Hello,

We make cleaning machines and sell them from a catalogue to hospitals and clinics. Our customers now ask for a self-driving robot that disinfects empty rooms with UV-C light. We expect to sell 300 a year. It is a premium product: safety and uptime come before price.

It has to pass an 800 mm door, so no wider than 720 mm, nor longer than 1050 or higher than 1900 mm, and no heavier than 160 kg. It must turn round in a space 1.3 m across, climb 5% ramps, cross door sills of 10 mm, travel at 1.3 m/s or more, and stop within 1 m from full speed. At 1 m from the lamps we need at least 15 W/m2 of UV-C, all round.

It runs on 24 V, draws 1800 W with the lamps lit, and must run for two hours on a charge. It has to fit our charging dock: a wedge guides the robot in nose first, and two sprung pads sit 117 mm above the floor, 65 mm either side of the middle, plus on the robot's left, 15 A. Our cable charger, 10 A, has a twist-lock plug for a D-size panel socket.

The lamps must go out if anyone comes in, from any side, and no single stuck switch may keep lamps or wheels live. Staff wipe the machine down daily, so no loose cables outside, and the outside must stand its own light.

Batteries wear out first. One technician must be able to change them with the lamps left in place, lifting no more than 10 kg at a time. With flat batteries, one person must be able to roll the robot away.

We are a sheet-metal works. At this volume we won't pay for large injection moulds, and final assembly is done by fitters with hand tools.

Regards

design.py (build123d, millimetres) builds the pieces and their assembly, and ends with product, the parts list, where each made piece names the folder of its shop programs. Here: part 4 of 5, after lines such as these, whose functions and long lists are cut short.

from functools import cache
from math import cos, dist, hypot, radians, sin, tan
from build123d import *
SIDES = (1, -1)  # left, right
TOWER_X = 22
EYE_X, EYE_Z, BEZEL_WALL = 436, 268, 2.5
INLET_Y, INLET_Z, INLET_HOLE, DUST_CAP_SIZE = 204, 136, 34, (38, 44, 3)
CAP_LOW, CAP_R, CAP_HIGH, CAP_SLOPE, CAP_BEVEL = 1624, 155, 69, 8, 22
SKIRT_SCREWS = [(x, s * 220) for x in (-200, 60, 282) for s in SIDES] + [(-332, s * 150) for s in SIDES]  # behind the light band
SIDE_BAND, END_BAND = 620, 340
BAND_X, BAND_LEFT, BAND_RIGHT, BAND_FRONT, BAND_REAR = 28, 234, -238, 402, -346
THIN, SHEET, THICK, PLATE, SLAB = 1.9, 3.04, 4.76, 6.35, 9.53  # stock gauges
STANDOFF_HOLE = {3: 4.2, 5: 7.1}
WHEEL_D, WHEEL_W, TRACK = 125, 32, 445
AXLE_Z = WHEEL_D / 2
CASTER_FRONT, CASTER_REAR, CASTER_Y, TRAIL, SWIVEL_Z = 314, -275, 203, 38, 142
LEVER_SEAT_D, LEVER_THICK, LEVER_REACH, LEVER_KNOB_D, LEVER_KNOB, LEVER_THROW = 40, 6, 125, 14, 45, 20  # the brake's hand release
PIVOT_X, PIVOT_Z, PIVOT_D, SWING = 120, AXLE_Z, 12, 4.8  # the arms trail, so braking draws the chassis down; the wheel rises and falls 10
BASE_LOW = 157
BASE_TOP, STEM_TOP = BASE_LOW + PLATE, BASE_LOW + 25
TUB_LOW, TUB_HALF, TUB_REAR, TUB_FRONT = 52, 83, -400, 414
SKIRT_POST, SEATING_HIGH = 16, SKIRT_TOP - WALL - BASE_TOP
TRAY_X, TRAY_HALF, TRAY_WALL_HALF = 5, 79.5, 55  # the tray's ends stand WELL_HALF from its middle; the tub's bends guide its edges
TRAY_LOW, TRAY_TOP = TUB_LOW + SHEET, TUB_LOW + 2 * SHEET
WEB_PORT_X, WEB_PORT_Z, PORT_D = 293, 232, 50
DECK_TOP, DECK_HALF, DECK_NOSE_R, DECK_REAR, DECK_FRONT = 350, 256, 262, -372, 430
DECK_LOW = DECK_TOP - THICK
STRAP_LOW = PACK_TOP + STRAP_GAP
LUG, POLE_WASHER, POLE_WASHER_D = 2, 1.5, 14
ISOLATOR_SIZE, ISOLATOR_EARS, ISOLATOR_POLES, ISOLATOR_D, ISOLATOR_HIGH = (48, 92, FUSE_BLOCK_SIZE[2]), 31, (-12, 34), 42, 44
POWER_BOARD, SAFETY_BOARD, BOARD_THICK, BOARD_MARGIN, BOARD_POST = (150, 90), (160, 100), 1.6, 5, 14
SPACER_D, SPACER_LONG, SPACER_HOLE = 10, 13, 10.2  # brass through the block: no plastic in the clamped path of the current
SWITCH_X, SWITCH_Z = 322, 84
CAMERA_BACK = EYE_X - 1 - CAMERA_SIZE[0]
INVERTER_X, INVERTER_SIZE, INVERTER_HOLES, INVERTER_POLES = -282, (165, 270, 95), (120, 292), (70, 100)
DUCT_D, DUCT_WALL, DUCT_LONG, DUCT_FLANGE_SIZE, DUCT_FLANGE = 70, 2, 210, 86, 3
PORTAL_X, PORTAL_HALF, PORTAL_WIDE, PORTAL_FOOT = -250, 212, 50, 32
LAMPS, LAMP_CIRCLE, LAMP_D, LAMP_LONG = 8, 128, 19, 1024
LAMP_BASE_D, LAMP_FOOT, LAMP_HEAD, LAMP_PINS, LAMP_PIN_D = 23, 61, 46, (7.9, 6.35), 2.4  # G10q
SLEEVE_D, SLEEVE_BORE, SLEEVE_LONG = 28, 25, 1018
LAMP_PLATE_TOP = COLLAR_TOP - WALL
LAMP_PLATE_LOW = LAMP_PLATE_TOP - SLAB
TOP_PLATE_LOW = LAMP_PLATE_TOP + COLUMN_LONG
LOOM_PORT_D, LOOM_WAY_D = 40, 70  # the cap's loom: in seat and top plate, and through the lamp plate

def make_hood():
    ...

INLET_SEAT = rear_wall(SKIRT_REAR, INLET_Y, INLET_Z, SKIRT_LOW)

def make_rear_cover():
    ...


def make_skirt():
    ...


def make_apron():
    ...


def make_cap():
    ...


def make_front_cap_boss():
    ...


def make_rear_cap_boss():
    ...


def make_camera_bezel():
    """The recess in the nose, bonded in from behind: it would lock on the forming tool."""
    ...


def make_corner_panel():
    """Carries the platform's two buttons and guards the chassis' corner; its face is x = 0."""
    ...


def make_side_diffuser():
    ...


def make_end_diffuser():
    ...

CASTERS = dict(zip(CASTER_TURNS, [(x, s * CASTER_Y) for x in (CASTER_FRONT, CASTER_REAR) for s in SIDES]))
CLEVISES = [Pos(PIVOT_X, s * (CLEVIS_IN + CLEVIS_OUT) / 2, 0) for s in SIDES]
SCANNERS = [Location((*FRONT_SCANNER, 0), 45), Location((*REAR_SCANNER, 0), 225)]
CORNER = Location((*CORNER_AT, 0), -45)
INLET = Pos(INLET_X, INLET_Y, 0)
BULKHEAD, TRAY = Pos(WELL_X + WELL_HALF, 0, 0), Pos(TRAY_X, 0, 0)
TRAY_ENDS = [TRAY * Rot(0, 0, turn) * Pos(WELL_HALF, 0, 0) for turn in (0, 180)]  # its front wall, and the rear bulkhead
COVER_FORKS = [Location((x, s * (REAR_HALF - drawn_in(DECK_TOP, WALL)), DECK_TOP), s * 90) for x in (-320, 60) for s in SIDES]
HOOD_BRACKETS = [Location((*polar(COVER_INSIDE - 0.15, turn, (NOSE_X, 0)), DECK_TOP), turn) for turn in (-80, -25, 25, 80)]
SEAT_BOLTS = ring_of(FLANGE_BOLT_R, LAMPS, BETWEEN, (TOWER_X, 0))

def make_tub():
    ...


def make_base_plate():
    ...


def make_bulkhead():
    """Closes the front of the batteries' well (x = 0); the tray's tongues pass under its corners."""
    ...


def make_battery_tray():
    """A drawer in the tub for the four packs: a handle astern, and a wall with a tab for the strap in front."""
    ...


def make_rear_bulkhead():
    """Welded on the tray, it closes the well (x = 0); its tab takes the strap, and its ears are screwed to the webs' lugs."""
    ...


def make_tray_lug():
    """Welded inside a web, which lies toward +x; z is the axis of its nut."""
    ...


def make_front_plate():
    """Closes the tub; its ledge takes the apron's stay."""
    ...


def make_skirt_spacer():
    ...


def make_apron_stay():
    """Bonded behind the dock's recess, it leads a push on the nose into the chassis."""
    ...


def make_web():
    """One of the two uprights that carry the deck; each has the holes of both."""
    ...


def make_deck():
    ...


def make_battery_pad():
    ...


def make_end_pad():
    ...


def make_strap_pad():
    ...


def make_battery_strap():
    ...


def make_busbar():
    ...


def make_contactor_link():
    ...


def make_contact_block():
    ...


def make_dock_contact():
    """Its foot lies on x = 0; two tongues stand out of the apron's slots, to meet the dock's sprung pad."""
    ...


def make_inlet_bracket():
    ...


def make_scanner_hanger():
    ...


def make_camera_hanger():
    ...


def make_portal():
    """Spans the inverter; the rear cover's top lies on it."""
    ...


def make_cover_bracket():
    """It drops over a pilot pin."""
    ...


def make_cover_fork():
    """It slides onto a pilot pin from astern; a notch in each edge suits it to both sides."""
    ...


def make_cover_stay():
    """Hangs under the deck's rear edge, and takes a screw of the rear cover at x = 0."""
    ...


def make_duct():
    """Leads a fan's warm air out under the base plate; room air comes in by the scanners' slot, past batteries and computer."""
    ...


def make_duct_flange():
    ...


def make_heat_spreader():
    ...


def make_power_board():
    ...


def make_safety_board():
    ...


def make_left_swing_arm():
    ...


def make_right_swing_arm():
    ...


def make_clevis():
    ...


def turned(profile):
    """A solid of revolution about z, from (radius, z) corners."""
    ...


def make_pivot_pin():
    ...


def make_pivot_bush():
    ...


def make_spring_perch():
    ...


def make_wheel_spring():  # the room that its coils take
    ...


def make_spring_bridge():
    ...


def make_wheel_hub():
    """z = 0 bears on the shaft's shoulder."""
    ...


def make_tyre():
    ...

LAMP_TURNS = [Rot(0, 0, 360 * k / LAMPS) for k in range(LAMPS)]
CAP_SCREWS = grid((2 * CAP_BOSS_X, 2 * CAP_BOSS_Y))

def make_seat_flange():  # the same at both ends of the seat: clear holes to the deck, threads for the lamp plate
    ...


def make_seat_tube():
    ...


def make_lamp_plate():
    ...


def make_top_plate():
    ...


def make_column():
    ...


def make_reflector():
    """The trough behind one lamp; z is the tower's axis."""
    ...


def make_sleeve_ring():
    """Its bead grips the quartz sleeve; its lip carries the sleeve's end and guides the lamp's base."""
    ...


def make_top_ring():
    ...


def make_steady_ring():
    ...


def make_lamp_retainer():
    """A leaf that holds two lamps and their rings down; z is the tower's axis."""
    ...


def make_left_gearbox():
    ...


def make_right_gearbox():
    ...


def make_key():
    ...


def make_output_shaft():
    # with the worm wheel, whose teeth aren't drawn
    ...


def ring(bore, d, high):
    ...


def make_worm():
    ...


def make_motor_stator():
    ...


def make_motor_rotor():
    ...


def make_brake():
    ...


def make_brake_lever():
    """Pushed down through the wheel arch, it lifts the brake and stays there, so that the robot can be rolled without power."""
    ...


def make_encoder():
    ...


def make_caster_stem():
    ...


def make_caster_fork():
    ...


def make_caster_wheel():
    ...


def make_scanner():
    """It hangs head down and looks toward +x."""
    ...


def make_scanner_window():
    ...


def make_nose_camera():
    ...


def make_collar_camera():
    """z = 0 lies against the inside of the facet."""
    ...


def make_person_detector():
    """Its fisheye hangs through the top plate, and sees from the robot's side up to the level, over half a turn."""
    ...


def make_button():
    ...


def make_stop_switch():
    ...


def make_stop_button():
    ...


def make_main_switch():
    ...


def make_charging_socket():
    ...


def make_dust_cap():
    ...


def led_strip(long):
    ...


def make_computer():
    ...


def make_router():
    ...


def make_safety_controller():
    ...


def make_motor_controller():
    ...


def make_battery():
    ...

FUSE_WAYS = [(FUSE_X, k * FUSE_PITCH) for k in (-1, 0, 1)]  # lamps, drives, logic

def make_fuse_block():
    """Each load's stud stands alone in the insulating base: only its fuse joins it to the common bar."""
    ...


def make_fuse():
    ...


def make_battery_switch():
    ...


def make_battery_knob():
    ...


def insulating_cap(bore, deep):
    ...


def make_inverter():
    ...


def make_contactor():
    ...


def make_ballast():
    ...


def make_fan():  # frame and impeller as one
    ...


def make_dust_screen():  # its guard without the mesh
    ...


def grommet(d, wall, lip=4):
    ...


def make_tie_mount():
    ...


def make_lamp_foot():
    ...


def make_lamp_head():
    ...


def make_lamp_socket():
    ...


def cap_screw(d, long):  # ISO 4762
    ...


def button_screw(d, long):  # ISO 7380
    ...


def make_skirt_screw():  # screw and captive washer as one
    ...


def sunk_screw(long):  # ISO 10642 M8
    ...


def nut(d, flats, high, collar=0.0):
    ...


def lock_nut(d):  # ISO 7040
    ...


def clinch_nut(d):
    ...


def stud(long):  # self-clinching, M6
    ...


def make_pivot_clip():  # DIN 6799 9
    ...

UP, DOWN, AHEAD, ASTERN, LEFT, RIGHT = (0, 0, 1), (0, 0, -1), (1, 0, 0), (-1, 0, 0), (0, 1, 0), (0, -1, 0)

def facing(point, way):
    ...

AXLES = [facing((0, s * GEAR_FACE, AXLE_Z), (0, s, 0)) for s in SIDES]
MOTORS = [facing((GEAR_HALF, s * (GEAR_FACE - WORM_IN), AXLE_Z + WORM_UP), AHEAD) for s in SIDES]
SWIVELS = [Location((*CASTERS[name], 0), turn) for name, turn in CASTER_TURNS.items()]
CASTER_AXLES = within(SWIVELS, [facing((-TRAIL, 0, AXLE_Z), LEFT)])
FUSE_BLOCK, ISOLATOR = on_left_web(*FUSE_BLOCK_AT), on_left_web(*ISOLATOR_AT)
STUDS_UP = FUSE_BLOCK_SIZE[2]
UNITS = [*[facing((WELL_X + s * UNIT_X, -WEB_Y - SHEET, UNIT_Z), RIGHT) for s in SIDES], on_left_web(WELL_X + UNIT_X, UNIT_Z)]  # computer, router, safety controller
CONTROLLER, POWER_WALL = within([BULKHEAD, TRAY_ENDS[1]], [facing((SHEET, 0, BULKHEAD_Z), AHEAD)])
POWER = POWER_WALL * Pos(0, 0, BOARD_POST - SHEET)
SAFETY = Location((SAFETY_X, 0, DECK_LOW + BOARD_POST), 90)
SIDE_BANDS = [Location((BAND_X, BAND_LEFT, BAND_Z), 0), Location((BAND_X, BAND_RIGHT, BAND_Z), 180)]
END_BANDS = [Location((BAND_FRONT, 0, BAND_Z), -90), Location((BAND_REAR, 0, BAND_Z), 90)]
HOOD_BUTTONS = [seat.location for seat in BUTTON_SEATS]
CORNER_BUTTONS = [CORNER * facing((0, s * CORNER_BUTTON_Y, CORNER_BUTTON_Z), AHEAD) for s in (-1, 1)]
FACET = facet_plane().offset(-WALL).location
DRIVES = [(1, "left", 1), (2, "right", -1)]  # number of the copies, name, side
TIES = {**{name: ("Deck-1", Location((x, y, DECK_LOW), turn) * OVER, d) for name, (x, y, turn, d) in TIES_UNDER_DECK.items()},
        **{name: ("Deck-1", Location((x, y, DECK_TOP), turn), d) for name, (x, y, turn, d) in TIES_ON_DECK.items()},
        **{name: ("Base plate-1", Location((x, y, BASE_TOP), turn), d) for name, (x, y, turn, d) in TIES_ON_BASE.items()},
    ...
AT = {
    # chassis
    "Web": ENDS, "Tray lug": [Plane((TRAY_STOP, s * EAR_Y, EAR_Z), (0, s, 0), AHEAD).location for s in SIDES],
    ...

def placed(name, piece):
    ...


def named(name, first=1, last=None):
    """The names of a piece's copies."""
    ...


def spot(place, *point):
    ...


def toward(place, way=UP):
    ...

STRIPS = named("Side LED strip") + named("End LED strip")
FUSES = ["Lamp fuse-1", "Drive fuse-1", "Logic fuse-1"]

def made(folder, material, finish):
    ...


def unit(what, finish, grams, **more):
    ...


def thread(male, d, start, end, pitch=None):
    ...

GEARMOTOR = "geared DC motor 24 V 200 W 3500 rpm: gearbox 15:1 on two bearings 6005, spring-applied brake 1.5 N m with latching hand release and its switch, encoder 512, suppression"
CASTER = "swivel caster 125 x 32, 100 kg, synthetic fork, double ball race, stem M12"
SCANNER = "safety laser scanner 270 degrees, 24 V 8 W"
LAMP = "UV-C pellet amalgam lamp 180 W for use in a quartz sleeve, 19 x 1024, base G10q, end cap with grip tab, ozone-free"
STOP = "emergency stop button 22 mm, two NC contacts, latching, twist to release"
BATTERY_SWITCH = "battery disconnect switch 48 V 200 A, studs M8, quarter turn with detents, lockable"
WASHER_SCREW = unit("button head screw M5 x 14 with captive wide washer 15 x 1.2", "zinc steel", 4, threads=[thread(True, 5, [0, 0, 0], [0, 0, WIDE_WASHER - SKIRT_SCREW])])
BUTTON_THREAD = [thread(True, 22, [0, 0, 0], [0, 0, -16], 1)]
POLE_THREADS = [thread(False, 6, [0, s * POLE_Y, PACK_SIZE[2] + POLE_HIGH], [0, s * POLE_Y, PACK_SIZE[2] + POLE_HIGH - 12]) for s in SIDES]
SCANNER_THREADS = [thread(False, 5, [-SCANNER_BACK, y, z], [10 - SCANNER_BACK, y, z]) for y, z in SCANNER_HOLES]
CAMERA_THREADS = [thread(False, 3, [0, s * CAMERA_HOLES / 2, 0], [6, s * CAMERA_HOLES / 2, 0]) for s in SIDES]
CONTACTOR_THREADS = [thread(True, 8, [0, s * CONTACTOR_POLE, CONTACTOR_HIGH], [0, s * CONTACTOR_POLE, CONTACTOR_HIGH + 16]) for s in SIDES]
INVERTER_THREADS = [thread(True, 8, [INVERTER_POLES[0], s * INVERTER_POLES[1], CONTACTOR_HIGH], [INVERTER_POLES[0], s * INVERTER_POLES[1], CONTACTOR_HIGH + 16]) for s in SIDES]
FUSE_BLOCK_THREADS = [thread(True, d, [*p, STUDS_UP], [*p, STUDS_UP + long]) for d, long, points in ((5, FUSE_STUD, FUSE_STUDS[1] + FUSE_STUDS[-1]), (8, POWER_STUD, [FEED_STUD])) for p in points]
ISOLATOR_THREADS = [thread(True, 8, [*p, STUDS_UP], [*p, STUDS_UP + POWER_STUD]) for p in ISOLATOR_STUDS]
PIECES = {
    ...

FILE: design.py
    "Brake lever": unit(GEARMOTOR, "zinc steel", 150),
    "Encoder": unit(GEARMOTOR, "black plastic", 35),
    "Gearbox screw, thread lock": {"bought": "ISO7380 M8x16"},
    "Key": unit("parallel key DIN 6885 A 6x6x20", "steel", 5),
    "Wheel hub": made("wheel_hub", "aluminium 6061-T6", "black anodised aluminium"),
    "Tyre": made("tyre", "TPU", "#1f5fa8 plastic"),
    "Wheel washer": unit("shaft end washer 8.4 x 30 x 3", "zinc steel", 15),
    "Wheel screw, thread lock": {"bought": "ISO7380 M8x16"},
    "Left swing arm": made("left_swing_arm", "structural steel S355", "zinc steel"),
    "Right swing arm": made("right_swing_arm", "structural steel S355", "zinc steel"),
    "Pivot bush": made("pivot_bush", "phosphor bronze", "bronze"),
    "Clevis": made("clevis", "structural steel S355", "zinc steel"),
    "Pivot pin": made("pivot_pin", "stainless steel 303", "stainless steel"),
    "Pivot clip": {"bought": "DIN6799 9"},
    "Swing stop screw, thread lock": {"bought": "ISO4762 M8x16"},
    "Swing stop nut": {"bought": "ISO7040 M8"},
    "Clevis screw, thread lock": {"bought": "ISO7380 M6x12"},
    "Spring perch": made("spring_perch", "aluminium 6061-T6", "aluminium"),
    "Perch screw, thread lock": {"bought": "ISO7380 M6x12"},
    "Wheel spring": made("wheel_spring", "spring steel", "steel"),
    "Spring bridge": made("spring_bridge", "mild steel S235", "zinc steel"),
    "Bridge screw, thread lock": {"bought": "ISO7380 M6x10"},
    "Caster stem": unit(CASTER, "zinc steel", 170, threads=[thread(True, 12, [0, 0, BASE_LOW + 2], [0, 0, STEM_TOP])]),
    "Caster fork": unit(CASTER, "#8d949c plastic", 330),
    "Caster wheel": unit(CASTER, "#7f868f plastic", 380),
    "Caster nut": {"bought": "ISO7040 M12"},
    "Battery tray": made("battery_tray", "mild steel S235", "zinc steel"),
    "Rear bulkhead": made("rear_bulkhead", "mild steel S235", "zinc steel"),
    "Tray screw, thread lock": WASHER_SCREW,
    "Battery pad": made("battery_pad", "rubber EPDM", "black rubber"),
    "End pad": made("end_pad", "foam", "black rubber"),
    "Battery": unit("lithium NMC battery 24 V 50 Ah, case 127 x 164 x 225, with BMS protection, fuse and thermistor", "black plastic", 8800, threads=POLE_THREADS),
    "Battery strap": made("battery_strap", "mild steel S235", "zinc steel"),
    "Strap pad": made("strap_pad", "foam", "black rubber"),
    "Strap screw": {"bought": "ISO7380 M5x10"},
    "Busbar": made("busbar", "copper", "orange paint"),
    "Pole washer": unit("conical washer DIN 6796 M6, pressed flat", "zinc steel", 1.5),
    "Pole screw": {"bought": "ISO7380 M6x12"},
    "Pole cap": unit("insulating cap 14 x 6 for a pole screw", "red rubber", 1, material="rubber"),
    "Stud": {"bought": "STUD M6x16"},
    "Stud nut": {"bought": "ISO7040 M6"},
    "Battery switch": unit(BATTERY_SWITCH, "black plastic", 190, threads=ISOLATOR_THREADS),
    "Battery knob": unit(BATTERY_SWITCH, "red plastic", 15),
    "Fuse block": unit("fuse block for three MIDI fuses, 200 A, insulating base, common bar with stud M8", "black plastic", 150, threads=FUSE_BLOCK_THREADS),
    "Lamp fuse": unit("bolt-down fuse MIDI 100 A 58 V", "blue plastic", 6),
    "Drive fuse": unit("bolt-down fuse MIDI 30 A 58 V", "orange plastic", 6),
    "Logic fuse": unit("bolt-down fuse MIDI 20 A 58 V", "yellow plastic", 6),
    "Fuse nut": {"bought": "ISO7040 M5"},
    "Supply nut": {"bought": "ISO7040 M8"},
    "Terminal cap": unit("insulating cap 15 x 15 for a nut M8", "red rubber", 2, material="rubber"),
    "Contact block": made("contact_block", "acetal (POM)", "black plastic"),
    "Dock contact": made("dock_contact", "copper", "nickel"),
    "Contact screw": {"bought": "ISO7380 M5x25"},
    "Terminal spacer": unit("brass spacer 5.3 x 10 x 13, tinned", "nickel", 6, material="brass"),
    "Contact nut": {"bought": "ISO7040 M5"},
    "Block screw, thread lock": {"bought": "ISO7380 M5x20"},
    "Main switch": unit("rocker switch 16 A, snap-in for a cut-out of 19.2 x 22", "black plastic", 9),
    "Inlet bracket": made("inlet_bracket", "mild steel S235", "zinc steel"),
    "Charging socket": unit("twist-lock charging socket 20 A, D-size flange", "black plastic", 18),
    "Inlet screw": {"bought": "ISO7380 M3x6"},
    "Dust cap": unit("push-in dust cap for a hole of 34", "black rubber", 6, material="rubber EPDM"),
    "Corner panel": made("corner_panel", "PETG", "#2b2d2e plastic"),
    "Corner screw": {"bought": "ISO7380 M5x16"},
    "Base screw": {"bought": "ISO7380 M5x10"},
    "Reset button": unit("push button 22 mm, yellow, with leads", "yellow plastic", 25, threads=BUTTON_THREAD),
    "Power button": unit("push button 22 mm, blue, with leads", "#1f55d0 plastic", 25, threads=BUTTON_THREAD),
    "Computer": unit("passively cooled computer 24 V 45 W with CAN, USB, Ethernet and inertial sensor", "dark grey paint", 1300),
    "Router": unit("Wi-Fi router 24 V 5 W", "white plastic", 250),
    "Safety controller": unit("safety controller 24 V 5 W, PL e, with speed monitor for two encoders, field switching, delayed relay outputs and CAN", "yellow plastic", 380),
    "Motor controller": unit("two-channel DC motor controller 24 V 2 x 30 A with its own logic supply, precharge, quick-stop input, looped encoder inputs, brake outputs and CAN", "black paint", 450),
    "Unit screw": {"bought": "ISO7380 M4x10"},
    "Controller screw": {"bought": "ISO7380 M4x8"},  # it ends flush with its nut, which faces a battery
    "Power board": made("power_board", "FR4", "green"),
    "Safety board": made("safety_board", "FR4", "green"),
    "Board screw": {"bought": "ISO7380 M3x6"},
    "Scanner": unit(SCANNER, "yellow paint", 1000, threads=SCANNER_THREADS),
    "Scanner window": unit(SCANNER, "black plastic", 200),
    "Scanner hanger": made("scanner_hanger", "mild steel S235", "zinc steel"),
    "Scanner screw": {"bought": "ISO7380 M5x12"},
    "Nose camera": unit("depth camera 90 x 25 x 25, USB", "black plastic", 75, threads=CAMERA_THREADS),
    "Camera hanger": made("camera_hanger", "mild steel S235", "zinc steel"),
    "Camera screw": {"bought": "ISO7380 M3x6"},
    "Hanger nut": {"bought": "CLINCH M5"},
    "Hanger screw, thread lock": {"bought": "ISO7380 M5x12"},
    "Deck": made("deck", "mild steel S235", "grey paint"),
    "Deck screw, thread lock": {"bought": "ISO7380 M6x14"},
    "Deck nut": {"bought": "CLINCH M5"},
    "Fan nut": {"bought": "CLINCH M4"},
    "Foot screw, thread lock": {"bought": "ISO7380 M5x14"},
    "Pilot pin": {"bought": "STUD M6x16"},
    "Tie mount": unit("adhesive cable tie mount 20 x 20", "white plastic", 1),
    "Inverter": unit("sine inverter 24 V to 230 V, 2000 W, with inrush limiter, CAN, fuses, fan and thermal cut-out", "#2d5f9a paint", 6200, threads=INVERTER_THREADS),
    "Contactor": unit("sealed DC contactor 200 A, coil 24 V 4 W, with mirror contact", "black plastic", 430, threads=CONTACTOR_THREADS),
    "Contactor link": made("contactor_link", "copper", "copper"),
    "Terminal nut": {"bought": "ISO7040 M8"},
    "Heat spreader": made("heat_spreader", "aluminium 5052-H32", "aluminium"),
    "Ballast": unit("twin preheat ballast 230 V for 2 amalgam lamps, with fuse and thermal cut-out", "aluminium", 1250),
    "Ballast screw": {"bought": "ISO7380 M4x8"},
    "Duct": made("duct", "ABS", "black plastic"),
    "Duct flange": made("duct_flange", "ABS", "black plastic"),
    "Fan": unit("fan 80 x 25, 24 V 3 W, wide-range type for a supply of 18 to 32 V", "black plastic", 90),
    "Dust screen": unit("dust screen for an 80 mm fan", "black plastic", 10),
    "Fan screw": {"bought": "ISO4762 M4x40"},
    "Portal": made("portal", "mild steel S235", "zinc steel"),
    "Seat flange": made("seat_flange", "aluminium 6061-T6", "aluminium"),
    "Seat tube": made("seat_tube", "aluminium 6061-T6", "aluminium"),
    "Seat bolt": {"bought": "ISO4762 M8x25"},
    "Seat nut": {"bought": "ISO7040 M8"},
    "Lamp plate": made("lamp_plate", "aluminium 6061-T6", "aluminium"),
    "Lamp plate screw": {"bought": "ISO10642 M8x20"},
    "Earth screw": {"bought": "ISO7380 M5x8"},
    "Column": made("column", "aluminium 6063-T6", "aluminium"),
    "Column screw": {"bought": "ISO4762 M8x25"},
    "Reflector": made("reflector", "aluminium 1050-H14", "polished aluminium"),
    "Sleeve ring": made("sleeve_ring", "silicone", "light grey rubber"),
    "Top ring": made("top_ring", "silicone", "light grey rubber"),
    "Lamp socket": unit("ceramic lamp socket G10q with leads", "white ceramic", 55, material="ceramic"),
    "Socket screw": {"bought": "ISO4762 M3x10"},
    "Quartz sleeve": unit("fused quartz tube 28 x 25 x 1018, ends fire-polished", "clear", 280, material="glass"),
    "Lamp foot": unit(LAMP, "white ceramic", 35),
    "Lamp tube": unit(LAMP, "clear", 135, material="glass"),
    "Lamp head": unit(LAMP, "white ceramic", 25),
    "Steady ring": made("steady_ring", "silicone", "white rubber"),  # on the lamp's hot wall: heat-stabilised VMQ for 250 C
    "Top plate": made("top_plate", "aluminium 6061-T6", "black anodised aluminium"),
    "Retainer washer": {"bought": "ISO7089 M6"},
    "Lamp retainer": made("lamp_retainer", "stainless spring steel 301", "stainless steel"),
    "Retainer screw": {"bought": "ISO7380 M6x10"},
    "Person detector": unit("thermal imaging person sensor 24 V 1 W for vehicles, fisheye lens 180 degrees, switching output and test input", "black plastic", 20),
    "Detector screw": {"bought": "ISO7380 M3x8"},
    "Cap": made("cap", "ABS", "white paint"),
    "Front cap boss": made("front_cap_boss", "ABS", "white plastic"),
    "Rear cap boss": made("rear_cap_boss", "ABS", "white plastic"),
    "Cap insert": {"bought": "INSERT M4x8"},
    "Cap screw": {"bought": "ISO7380 M4x12"},
    "Skirt": made("skirt", "ABS", "white paint"),
    "Apron": made("apron", "ABS", "white paint"),
    "Apron stay": made("apron_stay", "aluminium 5052-H32", "aluminium"),
    "Stay nut": {"bought": "CLINCH M5"},
    "Stay screw": {"bought": "ISO7380 M5x10"},
    "Skirt screw": WASHER_SCREW,
    "Side diffuser": made("side_diffuser", "PC", "#b4ffc4 plastic"),
    "End diffuser": made("end_diffuser", "PC", "#b4ffc4 plastic"),
    "Side LED strip": unit("side-emitting addressable RGB LED strip 24 V 6 W, constant-current type for a supply of 18 to 32 V, 600 long, self-adhesive, with two sockets XH 3", "white plastic", 25),
    "End LED strip": unit("side-emitting addressable RGB LED strip 24 V 3 W, constant-current type for a supply of 18 to 32 V, 320 long, self-adhesive, with two sockets XH 3", "white plastic", 14),
    "Rear cover": made("rear_cover", "ABS", "#c9cbc8 paint"),
    "Hood": made("hood", "ABS", "white paint"),
    "Camera bezel": made("camera_bezel", "ABS", "white paint"),
    "Cover bracket": made("cover_bracket", "aluminium 5052-H32", "aluminium"),
    "Cover fork": made("cover_fork", "aluminium 5052-H32", "aluminium"),
    "Cover stay": made("cover_stay", "mild steel S235", "zinc steel"),
    "Cover screw": {"bought": "ISO7380 M5x12"},
    "Collar camera": unit("slim depth camera 106 x 20 x 10, USB", "black plastic", 40),
    "Stop switch": unit(STOP, "yellow plastic", 35, threads=BUTTON_THREAD),
    "Stop button": unit(STOP, "#b3141c plastic", 10),
    "Hood button": unit("flush push button 22 mm, with leads", "black plastic", 25, threads=BUTTON_THREAD),
    "Panel nut": unit("panel nut M22 x 1", "nickel", 5, threads=[thread(False, 22, [0, 0, 0], [0, 0, 4], 1)]),
}

# ---------------------------------------------------------------- bodies and joints
def share(name, k, each):
    """The k-th lot of copies, where each goes with one unit."""
    return named(name, (k - 1) * each + 1, k * each)


def gearmotor(k, side):
    """Its case, its output and its rotor."""
    return ([f"{side.title()} gearbox-1", *share("Bearing outer ring", k, 2), *[f"{n}-{k}" for n in ("Shaft seal", "Motor stator", "Brake", "Encoder")]],
            [f"Output shaft-{k}", *share("Bearing inner ring", k, 2)], [f"Motor rotor-{k}", f"Worm-{k}"])


BODIES, JOINTS = {"chassis": ["Tub-1"], "stop button": ["Stop button-1"], "battery knob": ["Battery knob-1"], "dust cap": ["Dust cap-1"]}, []
for k, side, s in DRIVES:
    case, output, rotor = gearmotor(k, side)
    BODIES[f"{side} arm"] = [f"{side.title()} swing arm-1", *case, *share("Pivot bush", k, 2), *share("Gearbox screw, thread lock", k, 4),
                             *[f"{n}-{k}" for n in ("Swing stop screw, thread lock", "Swing stop nut", "Spring perch", "Perch screw, thread lock")]]
    BODIES[f"{side} wheel"] = output + [f"{n}-{k}" for n in ("Key", "Wheel hub", "Tyre", "Wheel washer", "Wheel screw, thread lock")]
    BODIES[f"{side} rotor"], BODIES[f"{side} brake lever"] = rotor, [f"Brake lever-{k}"]
    JOINTS += [{"name": f"{side} suspension", "type": "hinge", "on": "chassis", "moves": f"{side} arm", "at": spot(CLEVISES[k - 1], 0, 0, PIVOT_Z), "axis": LEFT, "range": [-SWING, SWING]},
               {"name": f"{side} wheel", "type": "hinge", "on": f"{side} arm", "moves": f"{side} wheel", "at": [0, s * TRACK / 2, AXLE_Z], "axis": LEFT},
               {"name": f"{side} rotor", "type": "hinge", "on": f"{side} arm", "moves": f"{side} rotor", "at": spot(MOTORS[k - 1]), "axis": AHEAD},
               {"name": f"{side} brake release", "type": "hinge", "on": f"{side} arm", "moves": f"{side} brake lever", "at": spot(AT["Brake lever"][k - 1], 0, 0, LEVER_THICK / 2), "axis": (-s, 0, 0),
                "range": [0, LEVER_THROW], "holds_by": [f"Brake-{k}", f"Brake lever-{k}"]}]
for k, (corner, swivel, axle) in enumerate(zip(CASTERS, SWIVELS, CASTER_AXLES), 1):
    BODIES[f"{corner} fork"], BODIES[f"{corner} caster"] = [f"Caster fork-{k}"], [f"Caster wheel-{k}"]
    JOINTS += [{"name": f"{corner} swivel", "type": "hinge", "on": "chassis", "moves": f"{corner} fork", "at": spot(swivel, 0, 0, SWIVEL_Z), "axis": UP},
               {"name": f"{corner} caster", "type": "hinge", "on": f"{corner} fork", "moves": f"{corner} caster", "at": spot(axle), "axis": toward(axle)}]
JOINTS.append({"name": "emergency stop", "type": "slide", "on": "chassis", "moves": "stop button", "at": spot(HOOD_BUTTONS[0]), "axis": toward(HOOD_BUTTONS[0]),
               "range": [-4, 0], "holds_by": ["Stop switch-1", "Stop button-1"]})  # it latches down, and a twist lets it up
JOINTS += [{"name": "battery switch", "type": "hinge", "on": "chassis", "moves": "battery knob", "at": spot(ISOLATOR, 0, 0, ISOLATOR_HIGH - 6), "axis": LEFT,
            "range": [0, 90], "holds_by": ["Battery switch-1", "Battery knob-1"]},
           {"name": "dust cap", "type": "slide", "on": "chassis", "moves": "dust cap", "at": spot(INLET_SEAT.location), "axis": toward(INLET_SEAT.location), "range": [0, 20],
            "comes_out": True, "holds_by": ["Skirt-1", "Dust cap-1"]}]


def joined(copies, to, how):
    return [[copy, to, how] for copy in copies]


def mounts(*hosts):
    return [mount for mount, (host, *_) in zip(named("Tie mount"), TIES.values()) if host in hosts]


# self-clinching nuts, standoffs and studs of each sheet
CLINCHED = {"Base plate-1": named("Skirt standoff"), "Front plate-1": named("Block nut"),
            "Bulkhead-1": named("Unit nut", 17), "Battery tray-1": share("Strap nut", 1, 2), "Rear bulkhead-1": share("Board standoff", 1, 4) + share("Strap nut", 2, 2),
            "Tray lug-1": ["Tray nut-1"], "Tray lug-2": ["Tray nut-2"], "Tub-1": named("Tray nut", 3),
            "Web-1": share("Web nut", 1, 4) + share("Unit nut", 2, 8), "Web-2": share("Web nut", 2, 4) + share("Unit nut", 1, 8),
            "Busbar-1": ["Stud-6"], "Busbar-2": named("Stud", 1, 3),
            "Deck-1": named("Deck nut") + named("Fan nut") + named("Pilot pin") + share("Board standoff", 2, 4) + named("Stud", 4, 5),
            "Scanner hanger-1": share("Hanger nut", 1, 2), "Scanner hanger-2": share("Hanger nut", 2, 2), "Camera hanger-1": share("Hanger nut", 3, 2),
            **{f"Cover stay-{k}": [*share("Hanger nut", 3 + k, 2), f"Stay nut-{k}"] for k in (1, 2)}, "Apron stay-1": named("Stay nut", 3)}
CAP_BOSSES = named("Front cap boss") + named("Rear cap boss")
DIFFUSERS = named("Side diffuser") + named("End diffuser")
JOINS = [
    *joined(["Base plate-1", "Front plate-1", "Bulkhead-1"], "Tub-1", "weld"), *joined(named("Web"), "Base plate-1", "weld"),  # MIG stitches, none in the tray's way
    *joined(named("Web"), "Bulkhead-1", "weld"), *[[lug_, web, "weld"] for lug_, web in zip(named("Tray lug"), named("Web"))],  # MIG fillets on the front side
    ["Rear bulkhead-1", "Battery tray-1", "weld"],  # MIG fillet on the rear side
    *joined(named("Seat flange"), "Seat tube-1", "weld"),  # TIG fillets
    *[join for sheet, copies in CLINCHED.items() for join in joined(copies, sheet, "press")],  # the sheet flows into a knurl and undercut that aren't drawn
    *[join for k, side, _ in DRIVES for join in (*joined(share("Pivot bush", k, 2), f"{side.title()} swing arm-1", "press"), [f"Tyre-{k}", f"Wheel hub-{k}", "overmould"])],
    ["Main switch-1", "Tub-1", "snap"],
    # pads, tie mounts and LED strips are self-adhesive, and diffusers and collar camera are taped
    *joined(["Battery pad-1", "End pad-1"], "Battery tray-1", "glue"), ["End pad-2", "Rear bulkhead-1", "glue"], *joined(named("Strap pad"), "Battery strap-1", "glue"),
    *[[mount, host, "glue"] for mount, (host, *_) in zip(named("Tie mount"), TIES.values())],
    *joined(named("Reflector"), "Column-1", "glue"),  # acrylic transfer tape for 150 C, in the mirror's shadow
    *[[ring_, tube, "press"] for ring_, tube in zip(named("Steady ring") + named("Sleeve ring") + named("Top ring"), named("Lamp tube") + 2 * named("Quartz sleeve"))],  # pushed on by hand
    *[[foot, socket, "press"] for foot, socket in zip(named("Lamp foot"), named("Lamp socket"))],  # the socket's sprung contacts grip the pins
    *joined(CAP_BOSSES, "Cap-1", "glue"), *[[insert, boss, "press"] for insert, boss in zip(named("Cap insert"), CAP_BOSSES)],  # the inserts are knurled and heat-set
    *[[strip, tube, "glue"] for strip, tube in zip(STRIPS, DIFFUSERS)],
    *[[tube, "Apron-1" if tube == "End diffuser-1" else "Skirt-1", "glue"] for tube in DIFFUSERS],
    *joined(named("Cover fork"), "Rear cover-1", "glue"), *joined([*named("Cover bracket"), "Camera bezel-1", "Collar camera-1"], "Hood-1", "glue"), ["Apron stay-1", "Apron-1", "glue"],
    *[[duct, flange, "glue"] for duct, flange in zip(named("Duct"), named("Duct flange"))],  # solvent cement
    *joined(named("Skirt spacer"), "Base plate-1", "glue"),  # so that they stay when the skirt is taken off
    *[[cap, washer, "press"] for cap, washer in zip(named("Pole cap"), named("Pole washer"))], ["Terminal cap-1", "Supply nut-3", "press"],
]


# ---------------------------------------------------------------- order of assembly
def put(copies, way=UP, travel=60):
    return {"put": [copies] if isinstance(copies, str) else copies, "from": list(way), "travel": travel}


def fit(copies, travel=30, sign=1):
    """Steps that bring each copy in along its own z: one step for each direction."""
    ways = {}
    for copy in copies:
        name, _, number = copy.rpartition("-")
        ways.setdefault(tuple(toward(AT[name][int(number) - 1], (0, 0, sign))), []).append(copy)
    return [put(group, way, travel) for way, group in ways.items()]


def clinch(sheet):
    """Nuts are pressed in from their own side; standoffs, studs and pins from the far one."""
    nuts = [copy for copy in CLINCHED[sheet] if " nut" in copy]
    return fit(nuts, 6) + fit([copy for copy in CLINCHED[sheet] if copy not in nuts], 40, -1)


def aside(name, first, steps, way=UP, travel=60, path=None):
    """A group that is built on the bench, and then brought in."""
    return [{"group": name, "steps": [{"put": [first] if isinstance(first, str) else first}, *steps]},
            {"put": ["@" + name], "path": path} if path else put("@" + name, way, travel)]


def drive_unit(k, side, s):
    out = (0, s, 0)
    steps = [*fit(share("Pivot bush", k, 2), 15, -1), put(f"Spring perch-{k}"), *fit([f"Perch screw, thread lock-{k}"]),
             {"put": sum(gearmotor(k, side), [f"Brake lever-{k}"]), "path": [[0, -6 * s, 0], [0, 0, -140]]}, *fit(share("Gearbox screw, thread lock", k, 4)),
             put(f"Clevis-{k}", UP, 110), put(f"Pivot pin-{k}", out, 125), put(f"Pivot clip-{k}", ASTERN, 30), *fit([f"Swing stop screw, thread lock-{k}", f"Swing stop nut-{k}"]),
             put(f"Key-{k}", AHEAD, 15), *aside(f"{side} wheel", f"Wheel hub-{k}", [{"put": [f"Tyre-{k}"], "in_place": "poured"}], out),  # injected onto the hub
             *fit([f"Wheel washer-{k}"]), *fit([f"Wheel screw, thread lock-{k}"])]
    # with the arm on its lower stop, a clamp draws the bridge down 17 against the spring until its screws bite
    return [*aside(f"{side} drive", f"{side.title()} swing arm-1", steps, DOWN, 150), *fit(share("Clevis screw, thread lock", k, 4)), put(f"Wheel spring-{k}", UP, 90),
            *aside(f"{side} bridge", f"Spring bridge-{k}", [put(f"Spring perch-{k + 2}", DOWN), *fit([f"Perch screw, thread lock-{k + 2}"])]), *fit(share("Bridge screw, thread lock", k, 4))]


def band_unit(k):
    """A diffuser with its strip; it comes in by the scanners' slot."""
    place = (SIDE_BANDS + END_BANDS)[k]
    return aside(DIFFUSERS[k].lower(), DIFFUSERS[k], [put(STRIPS[k], toward(place, RIGHT), 20)], path=[[0, 0, 0.5], [100 * v for v in toward(place, LEFT)]])


def skirt_screw_way(x, y):
    """Up over the light band, and out where the rear cover was."""
    if x < BAND_REAR + 30:
        return [[0, 0, 55], [-150, 0, 0]]
    return [[0, 0, 55], [-100 - x, 0, 0], [0, y, 0]]


# Service: without its two screws the rear cover draws astern and lifts off; the hood stays. That opens battery switch, fuses, fans, inverter and power board.
# Lamps and sleeves leave by the top. With them out and the top plate unplugged and off, the hood lifts away from ballasts and safety board.
# The skirt leaves astern once its band is unplugged and the rear scanner is off its hanger. With the battery switch off, four lugs undone, the power board unplugged
# and four screws out, the tray then draws astern with all four packs. Deck, tower, hood and lamps stay.
ORDER = [
    # the welded chassis, coated before the grommets go in
    {"put": ["Tub-1"]}, *clinch("Tub-1"),
    *[step for sheet in ("Front plate-1", "Base plate-1", "Bulkhead-1") for step in aside(sheet.lower(), sheet, clinch(sheet), UP, 140)],
    *[step for web, lug_, s in zip(named("Web"), named("Tray lug"), SIDES) for step in aside(web.lower(), web, clinch(web) + aside(lug_.lower(), lug_, clinch(lug_), (0, -s, 0), 20), UP, 140)],
    *fit(named("Grommet"), 15),
    # running gear
    *[step for drive in DRIVES for step in drive_unit(*drive)],
    *[put([f"Caster {part}-{k}" for part in ("stem", "fork", "wheel")], DOWN) for k in range(1, 5)], *fit(named("Caster nut")),
    # the platform's electrics; the lugs of "Dock" go under the upper contact nuts on the bench, and the rest of it is laid later
    *aside("dock contacts", "Contact block-1", [put(named("Dock contact"), AHEAD), *fit(named("Contact screw")), *fit(named("Terminal spacer")), *fit(named("Contact nut"))], AHEAD),
    *fit(named("Block screw, thread lock")),
    put("Main switch-1", RIGHT, 25),
    *aside("inlet", "Inlet bracket-1", [put("Charging socket-1", ASTERN), *fit(named("Inlet screw"))], ASTERN),
    put("Corner panel-1"), *fit(named("Corner screw") + named("Base screw"), 60), put(["Reset button-1", "Power button-1"], toward(CORNER, AHEAD)), *fit(named("Panel nut", 4), 40),
    put(["Computer-1", "Router-1"], RIGHT), put(["Safety controller-1", "Fuse block-1"], LEFT), put(["Battery switch-1", "Battery knob-1"], LEFT), put("Motor controller-1", AHEAD, 40),
    *fit(named("Unit screw") + named("Controller screw")), *fit(mounts("Base plate-1", "Tub-1", *named("Web")), 15),
    put([*FUSES, "Contactor link-3"], LEFT), *fit(named("Fuse nut", 1, 5) + named("Supply nut")), put("Terminal cap-1", LEFT),
    # the apron and its light band
    put(named("Skirt spacer")), *aside("apron", "Apron-1", aside("apron stay", "Apron stay-1", clinch("Apron stay-1"), ASTERN), AHEAD, 120),
    *fit(named("Skirt screw", len(SKIRT_SCREWS) + 1) + named("Stay screw")), *band_unit(2),
    # the deck, with the tower's seat and the sensors that hang under it
    *aside("deck", "Deck-1", [
        *clinch("Deck-1"), *fit(named("Deck grommet"), 15), *fit(mounts("Deck-1")),
        *aside("seat", "Seat flange-1", [put("Seat tube-1"), put("Seat flange-2"), put("Tower grommet-1", AHEAD, 40)]),
        *[{"put": [bolt], "path": [[0, 0, 30], [x - TOWER_X, y, 0]]} for bolt, (x, y) in zip(named("Seat bolt"), SEAT_BOLTS)], *fit(named("Seat nut")),
        *[step for stay in (*named("Cover stay"), "Scanner hanger-2") for step in aside(stay.lower(), stay, clinch(stay), DOWN)],
        *aside("scanner 1", "Scanner hanger-1", [*clinch("Scanner hanger-1"), put(["Scanner-1", "Scanner window-1"], toward(SCANNERS[0], AHEAD)), *fit(share("Scanner screw", 1, 4))], DOWN),
        *aside("camera", "Camera hanger-1", [*clinch("Camera hanger-1"), put("Nose camera-1", AHEAD), *fit(named("Camera screw"))], DOWN), *fit(named("Hanger screw, thread lock"))], UP, 220),
    *fit(named("Deck screw, thread lock")),
    # the lamps' supply
    *[step for k in (1, 2) for step in aside(f"duct {k}", f"Duct-{k}", [put(f"Duct flange-{k}")], UP, DUCT_LONG + 20)],
    put(["Inverter-1", *named("Contactor"), *named("Heat spreader"), *named("Fan"), "Safety board-1"]), *fit(named("Foot screw, thread lock", 1, 20) + share("Board screw", 2, 4)),
    put(named("Ballast") + named("Dust screen") + named("Contactor link", 1, 2)), *fit(named("Ballast screw") + named("Fan screw") + named("Terminal nut") + ["Stud nut-4", "Fuse nut-6"], 40),
    put("Portal-1", UP, 120), *fit(named("Foot screw, thread lock", 21)),
    # the tower
    *aside("tower", "Lamp plate-1", [put(named("Sleeve ring"), DOWN), put(named("Lamp socket"), DOWN), *fit(named("Socket screw")),
                                     put("Column-1"), *fit(share("Column screw", 1, 4) + mounts("Column-1"))]),
    *fit(named("Lamp plate screw")), *fit(["Earth screw-1", "Stud nut-5"]), *[put(copy, toward(turn, AHEAD)) for copy, turn in zip(named("Reflector"), LAMP_TURNS)],
    # covers
    *aside("hood", "Hood-1", [*[put(copy, toward(place, ASTERN)) for copy, place in zip(named("Cover bracket"), HOOD_BRACKETS)], put("Camera bezel-1", ASTERN),
                              put("Collar camera-1", toward(FACET, DOWN)), put(["Stop switch-1", "Stop button-1"], toward(HOOD_BUTTONS[0])),
                              *fit(named("Hood button"), 40), *fit(named("Panel nut", 1, 3), 40)], UP, 1450),
    *fit(named("Cover screw", 3)),
    # lamps and cap
    *aside("head", "Top plate-1", [put("Tower grommet-2", UP, 15), *fit(named("Person detector") + mounts("Top plate-1")), *fit(named("Detector screw"))]), *fit(share("Column screw", 2, 4)),
    put(named("Quartz sleeve"), UP, 1050),
    *[step for k in range(1, LAMPS + 1) for step in aside(f"lamp {k}", [f"Lamp {part}-{k}" for part in ("tube", "foot", "head")], [put(f"Steady ring-{k}", DOWN, 260)], UP, 1050)],
    put(named("Top ring") + named("Retainer washer")), put(named("Lamp retainer")), *fit(named("Retainer screw")),
    *aside("cap", "Cap-1", [put(CAP_BOSSES, DOWN, 90), *fit(named("Cap insert"))], UP, 90),
    *[{"put": [screw_], "path": [[0, 0, -30], [x, y, 0]]} for screw_, (x, y) in zip(named("Cap screw"), CAP_SCREWS)],
    # the packs are strapped and barred on the bench, and slide in on their tray; the battery switch stays locked off until the rear cover goes on
    *aside("battery tray", "Battery tray-1", [
        *clinch("Battery tray-1"), *aside("rear bulkhead", "Rear bulkhead-1", clinch("Rear bulkhead-1")),
        put("Battery pad-1", UP, 320), put(named("End pad"), UP, 320), *[put(f"Battery-{k}", UP, 320) for k in (1, 4, 2, 3)],
        *aside("strap", "Battery strap-1", fit(named("Strap pad")), UP, 80), *fit(named("Strap screw")),
        *[step for bar in named("Busbar") for step in aside(bar.lower(), bar, clinch(bar), UP, 80)], *fit(named("Pole washer")), *fit(named("Pole screw")), *fit(named("Pole cap")),
        put("Power board-1", ASTERN, 40), *fit(share("Board screw", 1, 4))], ASTERN, 730),
    *fit(named("Tray screw, thread lock", 1, 2)), {"put": named("Tray screw, thread lock", 3), "path": [[0, 0, 90], [-100, 0, 0]]},
    *fit(["Stud nut-6"], 15), *fit(named("Stud nut", 1, 3), 15),
    # the skirt rides in over the casters' stems, and the rear scanner dips into it
    {"put": ["Skirt-1"], "path": [[-8, 0, 0], [-4, 0, 9], [-850, 0, 0]]}, *[{"put": [screw_], "path": skirt_screw_way(x, y)} for screw_, (x, y) in zip(named("Skirt screw"), SKIRT_SCREWS)],
    put("Dust cap-1", toward(INLET_SEAT.location), 20), *band_unit(0), *band_unit(1), *band_unit(3),
    {"put": ["Scanner-2", "Scanner window-2"], "path": [[0, 0, 28], [-110, -110, 0]]}, {"put": share("Scanner screw", 2, 4), "path": [[21, 21, 0], [150, -150, 0]]},
    # the rear cover passes over the rear scanner, and slides under the hood's tail
    *aside("rear cover", "Rear cover-1", [put(copy, toward(place, ASTERN)) for copy, place in zip(named("Cover fork"), COVER_FORKS)],
           path=[[-60, 0, 0], [-48, 0, 9], [-122, -16, 31], [-240, 0, 60], [-350, 0, 0]]),
    *fit(named("Cover screw", 1, 2)),
]

if __name__ == "__main__":
    assembly = Compound(children=[
        Pos() * make_tub(),  # Tub-1
        Pos() * make_base_plate(),  # Base plate-1
        BULKHEAD * make_bulkhead(),  # Bulkhead-1
        Pos(TUB_FRONT, 0, 0) * make_front_plate(),  # Front plate-1
        *placed("Web", make_web()),  # Web
        *placed("Tray lug", make_tray_lug()),  # Tray lug
        *placed("Web nut", clinch_nut(6)),  # Web nut
        *placed("Tray nut", clinch_nut(5)),  # Tray nut
        *placed("Unit nut", clinch_nut(4)),  # Unit nut
        *placed("Strap nut", clinch_nut(5)),  # Strap nut
        *placed("Block nut", clinch_nut(5)),  # Block nut
        *placed("Skirt standoff", ring(5, STANDOFF_HOLE[5], SKIRT_POST)),  # Skirt standoff
        *placed("Skirt spacer", make_skirt_spacer()),  # Skirt spacer
        *placed("Board standoff", ring(3, STANDOFF_HOLE[3], BOARD_POST)),  # Board standoff
        *placed("Grommet", grommet(PORT_D, SHEET)),  # Grommet
        *placed("Deck grommet", grommet(PORT_D, THICK)),  # Deck grommet
        *placed("Tower grommet", grommet(LOOM_PORT_D, 6.5, 2)),  # Tower grommet
        Pos(AXLES[0].position) * make_left_gearbox(),  # Left gearbox-1
        Pos(AXLES[1].position) * make_right_gearbox(),  # Right gearbox-1
        *placed("Output shaft", make_output_shaft()),  # Output shaft
        *placed("Bearing inner ring", ring(25, 33, 12)),  # Bearing inner ring
        *placed("Bearing outer ring", ring(33.1, 47, 12)),  # Bearing outer ring
        *placed("Shaft seal", ring(25, 38, 7)),  # Shaft seal
        *placed("Worm", make_worm()),  # Worm
        *placed("Motor stator", make_motor_stator()),  # Motor stator
        *placed("Motor rotor", make_motor_rotor()),  # Motor rotor
        *placed("Brake", make_brake()),  # Brake
        *placed("Brake lever", make_brake_lever()),  # Brake lever
        *placed("Encoder", make_encoder()),  # Encoder
        *placed("Gearbox screw, thread lock", button_screw(8, 16)),  # Gearbox screw, thread lock
        *placed("Key", make_key()),  # Key
        *placed("Wheel hub", make_wheel_hub()),  # Wheel hub
        *placed("Tyre", make_tyre()),  # Tyre
        *placed("Wheel washer", ring(8.4, 30, 3)),  # Wheel washer
        *placed("Wheel screw, thread lock", button_screw(8, 16)),  # Wheel screw, thread lock
        Pos() * make_left_swing_arm(),  # Left swing arm-1
        Pos() * make_right_swing_arm(),  # Right swing arm-1
        *placed("Pivot bush", make_pivot_bush()),  # Pivot bush
        *placed("Clevis", make_clevis()),  # Clevis
        *placed("Pivot pin", make_pivot_pin()),  # Pivot pin
        *placed("Pivot clip", make_pivot_clip()),  # Pivot clip
        *placed("Swing stop screw, thread lock", cap_screw(8, 16)),  # Swing stop screw, thread lock
        *placed("Swing stop nut", lock_nut(8)),  # Swing stop nut
        *placed("Clevis screw, thread lock", button_screw(6, 12)),  # Clevis screw, thread lock
        *placed("Spring perch", make_spring_perch()),  # Spring perch
        *placed("Perch screw, thread lock", button_screw(6, 12)),  # Perch screw, thread lock
        *placed("Wheel spring", make_wheel_spring()),  # Wheel spring
        *placed("Spring bridge", make_spring_bridge()),  # Spring bridge
        *placed("Bridge screw, thread lock", button_screw(6, 10)),  # Bridge screw, thread lock
        *placed("Caster stem", make_caster_stem()),  # Caster stem
        *placed("Caster fork", make_caster_fork()),  # Caster fork
        *placed("Caster wheel", make_caster_wheel()),  # Caster wheel
        *placed("Caster nut", lock_nut(12)),  # Caster nut
        TRAY * make_battery_tray(),  # Battery tray-1
        TRAY_ENDS[1] * make_rear_bulkhead(),  # Rear bulkhead-1
        *placed("Tray screw, thread lock", make_skirt_screw()),  # Tray screw, thread lock
        Pos(TRAY_X, 0, TRAY_TOP) * make_battery_pad(),  # Battery pad-1
        *placed("End pad", make_end_pad()),  # End pad
        *placed("Battery", make_battery()),  # Battery
        Pos(TRAY_X, 0, STRAP_LOW) * make_battery_strap(),  # Battery strap-1
        *placed("Strap pad", make_strap_pad()),  # Strap pad
        *placed("Strap screw", button_screw(5, 10)),  # Strap screw
        *placed("Busbar", make_busbar()),  # Busbar
        *placed("Pole washer", ring(6.4, POLE_WASHER_D, POLE_WASHER)),  # Pole washer
        *placed("Pole screw", button_screw(6, 12)),  # Pole screw
        *placed("Pole cap", insulating_cap(POLE_WASHER_D - 0.3, 6)),  # Pole cap
        *placed("Stud", stud(16)),  # Stud
        *placed("Stud nut", lock_nut(6)),  # Stud nut
        ISOLATOR * make_battery_switch(),  # Battery switch-1
        ISOLATOR * Pos(0, 0, ISOLATOR_HIGH + 0.1) * make_battery_knob(),  # Battery knob-1
        FUSE_BLOCK * make_fuse_block(),  # Fuse block-1
        FUSE_BLOCK * Pos(*FUSE_WAYS[0], STUDS_UP) * make_fuse(),  # Lamp fuse-1
        FUSE_BLOCK * Pos(*FUSE_WAYS[1], STUDS_UP) * make_fuse(),  # Drive fuse-1
        FUSE_BLOCK * Pos(*FUSE_WAYS[2], STUDS_UP) * make_fuse(),  # Logic fuse-1
        *placed("Fuse nut", lock_nut(5)),  # Fuse nut
        *placed("Supply nut", lock_nut(8)),  # Supply nut
        AT["Supply nut"][2] * Pos(0, 0, 1) * insulating_cap(14.4, 14),  # Terminal cap-1
        Pos(TUB_FRONT + SHEET, 0, 0) * make_contact_block(),  # Contact block-1

        *placed("Dock contact", make_dock_contact()),  # Dock contact
        *placed("Contact screw", button_screw(5, 25)),  # Contact screw
        *placed("Terminal spacer", ring(5.3, SPACER_D, SPACER_LONG)),  # Terminal spacer
        *placed("Contact nut", lock_nut(5)),  # Contact nut
        *placed("Block screw, thread lock", button_screw(5, 20)),  # Block screw, thread lock
        facing((SWITCH_X, -TUB_HALF - SHEET, SWITCH_Z), RIGHT) * make_main_switch(),  # Main switch-1
        INLET * make_inlet_bracket(),  # Inlet bracket-1
        INLET * facing((0, 0, INLET_Z), ASTERN) * make_charging_socket(),  # Charging socket-1
        *placed("Inlet screw", button_screw(3, 6)),  # Inlet screw
        INLET_SEAT.location * make_dust_cap(),  # Dust cap-1
        CORNER * make_corner_panel(),  # Corner panel-1
        *placed("Corner screw", button_screw(5, 16)),  # Corner screw
        *placed("Base screw", button_screw(5, 10)),  # Base screw
        CORNER_BUTTONS[0] * make_button(),  # Reset button-1
        CORNER_BUTTONS[1] * make_button(),  # Power button-1
        UNITS[0] * make_computer(),  # Computer-1
        UNITS[1] * make_router(),  # Router-1
        UNITS[2] * make_safety_controller(),  # Safety controller-1
        CONTROLLER * make_motor_controller(),  # Motor controller-1
        *placed("Unit screw", button_screw(4, 10)),  # Unit screw
        *placed("Controller screw", button_screw(4, 8)),  # Controller screw
        POWER * make_power_board(),  # Power board-1
        SAFETY * make_safety_board(),  # Safety board-1
        *placed("Board screw", button_screw(3, 6)),  # Board screw
        *placed("Scanner", make_scanner()),  # Scanner
        *placed("Scanner window", make_scanner_window()),  # Scanner window
        *placed("Scanner hanger", make_scanner_hanger()),  # Scanner hanger
        *placed("Scanner screw", button_screw(5, 12)),  # Scanner screw
        Pos(CAMERA_BACK, 0, EYE_Z) * make_nose_camera(),  # Nose camera-1
        Pos(CAMERA_BACK, 0, 0) * make_camera_hanger(),  # Camera hanger-1
        *placed("Camera screw", button_screw(3, 6)),  # Camera screw
        *placed("Hanger nut", clinch_nut(5)),  # Hanger nut
        *placed("Hanger screw, thread lock", button_screw(5, 12)),  # Hanger screw, thread lock
        Pos(0, 0, DECK_LOW) * make_deck(),  # Deck-1
        *placed("Deck screw, thread lock", button_screw(6, 14)),  # Deck screw, thread lock
        *placed("Deck nut", clinch_nut(5)),  # Deck nut
        *placed("Fan nut", clinch_nut(4)),  # Fan nut
        *placed("Foot screw, thread lock", button_screw(5, 14)),  # Foot screw, thread lock
        *placed("Pilot pin", stud(16)),  # Pilot pin
        *placed("Tie mount", make_tie_mount()),  # Tie mount
        Pos(INVERTER_X, 0, DECK_TOP) * make_inverter(),  # Inverter-1
        *placed("Contactor", make_contactor()),  # Contactor
        *placed("Contactor link", make_contactor_link()),  # Contactor link
        *placed("Terminal nut", lock_nut(8)),  # Terminal nut
        *placed("Heat spreader", make_heat_spreader()),  # Heat spreader
        *placed("Ballast", make_ballast()),  # Ballast
        *placed("Ballast screw", button_screw(4, 8)),  # Ballast screw
        *placed("Duct", make_duct()),  # Duct
        *placed("Duct flange", make_duct_flange()),  # Duct flange
        *placed("Fan", make_fan()),  # Fan
        *placed("Dust screen", make_dust_screen()),  # Dust screen
        *placed("Fan screw", cap_screw(4, 40)),  # Fan screw
        Pos(PORTAL_X, 0, 0) * make_portal(),  # Portal-1
        *placed("Seat flange", make_seat_flange()),  # Seat flange
        Pos(TOWER_X, 0, DECK_TOP + SLAB) * make_seat_tube(),  # Seat tube-1
        *placed("Seat bolt", cap_screw(8, 25)),  # Seat bolt
        *placed("Seat nut", lock_nut(8)),  # Seat nut
        Pos(TOWER_X, 0, LAMP_PLATE_LOW) * make_lamp_plate(),  # Lamp plate-1
        *placed("Lamp plate screw", sunk_screw(20)),  # Lamp plate screw
        *placed("Earth screw", button_screw(5, 8)),  # Earth screw
        Pos(TOWER_X, 0, LAMP_PLATE_TOP) * make_column(),  # Column-1
        *placed("Column screw", cap_screw(8, 25)),  # Column screw
        *placed("Reflector", make_reflector()),  # Reflector
        *placed("Sleeve ring", make_sleeve_ring()),  # Sleeve ring
        *placed("Top ring", make_top_ring()),  # Top ring
        *placed("Lamp socket", make_lamp_socket()),  # Lamp socket
        *placed("Socket screw", cap_screw(3, 10)),  # Socket screw
        *placed("Quartz sleeve", ring(SLEEVE_BORE, SLEEVE_D, SLEEVE_LONG)),  # Quartz sleeve
        *placed("Lamp foot", make_lamp_foot()),  # Lamp foot
        *placed("Lamp tube", ring(LAMP_D - 2.4, LAMP_D, LAMP_LONG - LAMP_FOOT - LAMP_HEAD)),  # Lamp tube
        *placed("Lamp head", make_lamp_head()),  # Lamp head
        *placed("Steady ring", make_steady_ring()),  # Steady ring
        Pos(TOWER_X, 0, TOP_PLATE_LOW) * make_top_plate(),  # Top plate-1
        *placed("Retainer washer", ring(6.4, 12, 1.6)),  # Retainer washer
        *placed("Lamp retainer", make_lamp_retainer()),  # Lamp retainer
        *placed("Retainer screw", button_screw(6, 10)),  # Retainer screw
        *placed("Person detector", make_person_detector()),  # Person detector
        *placed("Detector screw", button_screw(3, 8)),  # Detector screw
        Pos(TOWER_X, 0, CAP_LOW) * make_cap(),  # Cap-1
        *placed("Front cap boss", make_front_cap_boss()),  # Front cap boss
        *placed("Rear cap boss", make_rear_cap_boss()),  # Rear cap boss
        *placed("Cap insert", turned([(2, 0), (2, -8), (2.5, -8), (2.5, 0)])),  # Cap insert
        *placed("Cap screw", button_screw(4, 12)),  # Cap screw
        Pos() * make_skirt(),  # Skirt-1
        Pos() * make_apron(),  # Apron-1
        Pos() * make_apron_stay(),  # Apron stay-1
        *placed("Stay nut", clinch_nut(5)),  # Stay nut
        *placed("Stay screw", button_screw(5, 10)),  # Stay screw
        *placed("Skirt screw", make_skirt_screw()),  # Skirt screw
        *placed("Side diffuser", make_side_diffuser()),  # Side diffuser
        *placed("End diffuser", make_end_diffuser()),  # End diffuser
        *placed("Side LED strip", led_strip(SIDE_BAND)),  # Side LED strip
        *placed("End LED strip", led_strip(END_BAND)),  # End LED strip
        Pos() * make_rear_cover(),  # Rear cover-1
        Pos() * make_hood(),  # Hood-1
        Pos() * make_camera_bezel(),  # Camera bezel-1
        *placed("Cover bracket", make_cover_bracket()),  # Cover bracket
        *placed("Cover fork", make_cover_fork()),  # Cover fork
        *placed("Cover stay", make_cover_stay()),  # Cover stay
        *placed("Cover screw", button_screw(5, 12)),  # Cover screw
        FACET * make_collar_camera(),  # Collar camera-1
        HOOD_BUTTONS[0] * make_stop_switch(),  # Stop switch-1
        HOOD_BUTTONS[0] * make_stop_button(),  # Stop button-1
        *placed("Hood button", make_button()),  # Hood button
        *placed("Panel nut", nut(22, 25, 4)),  # Panel nut
    ])
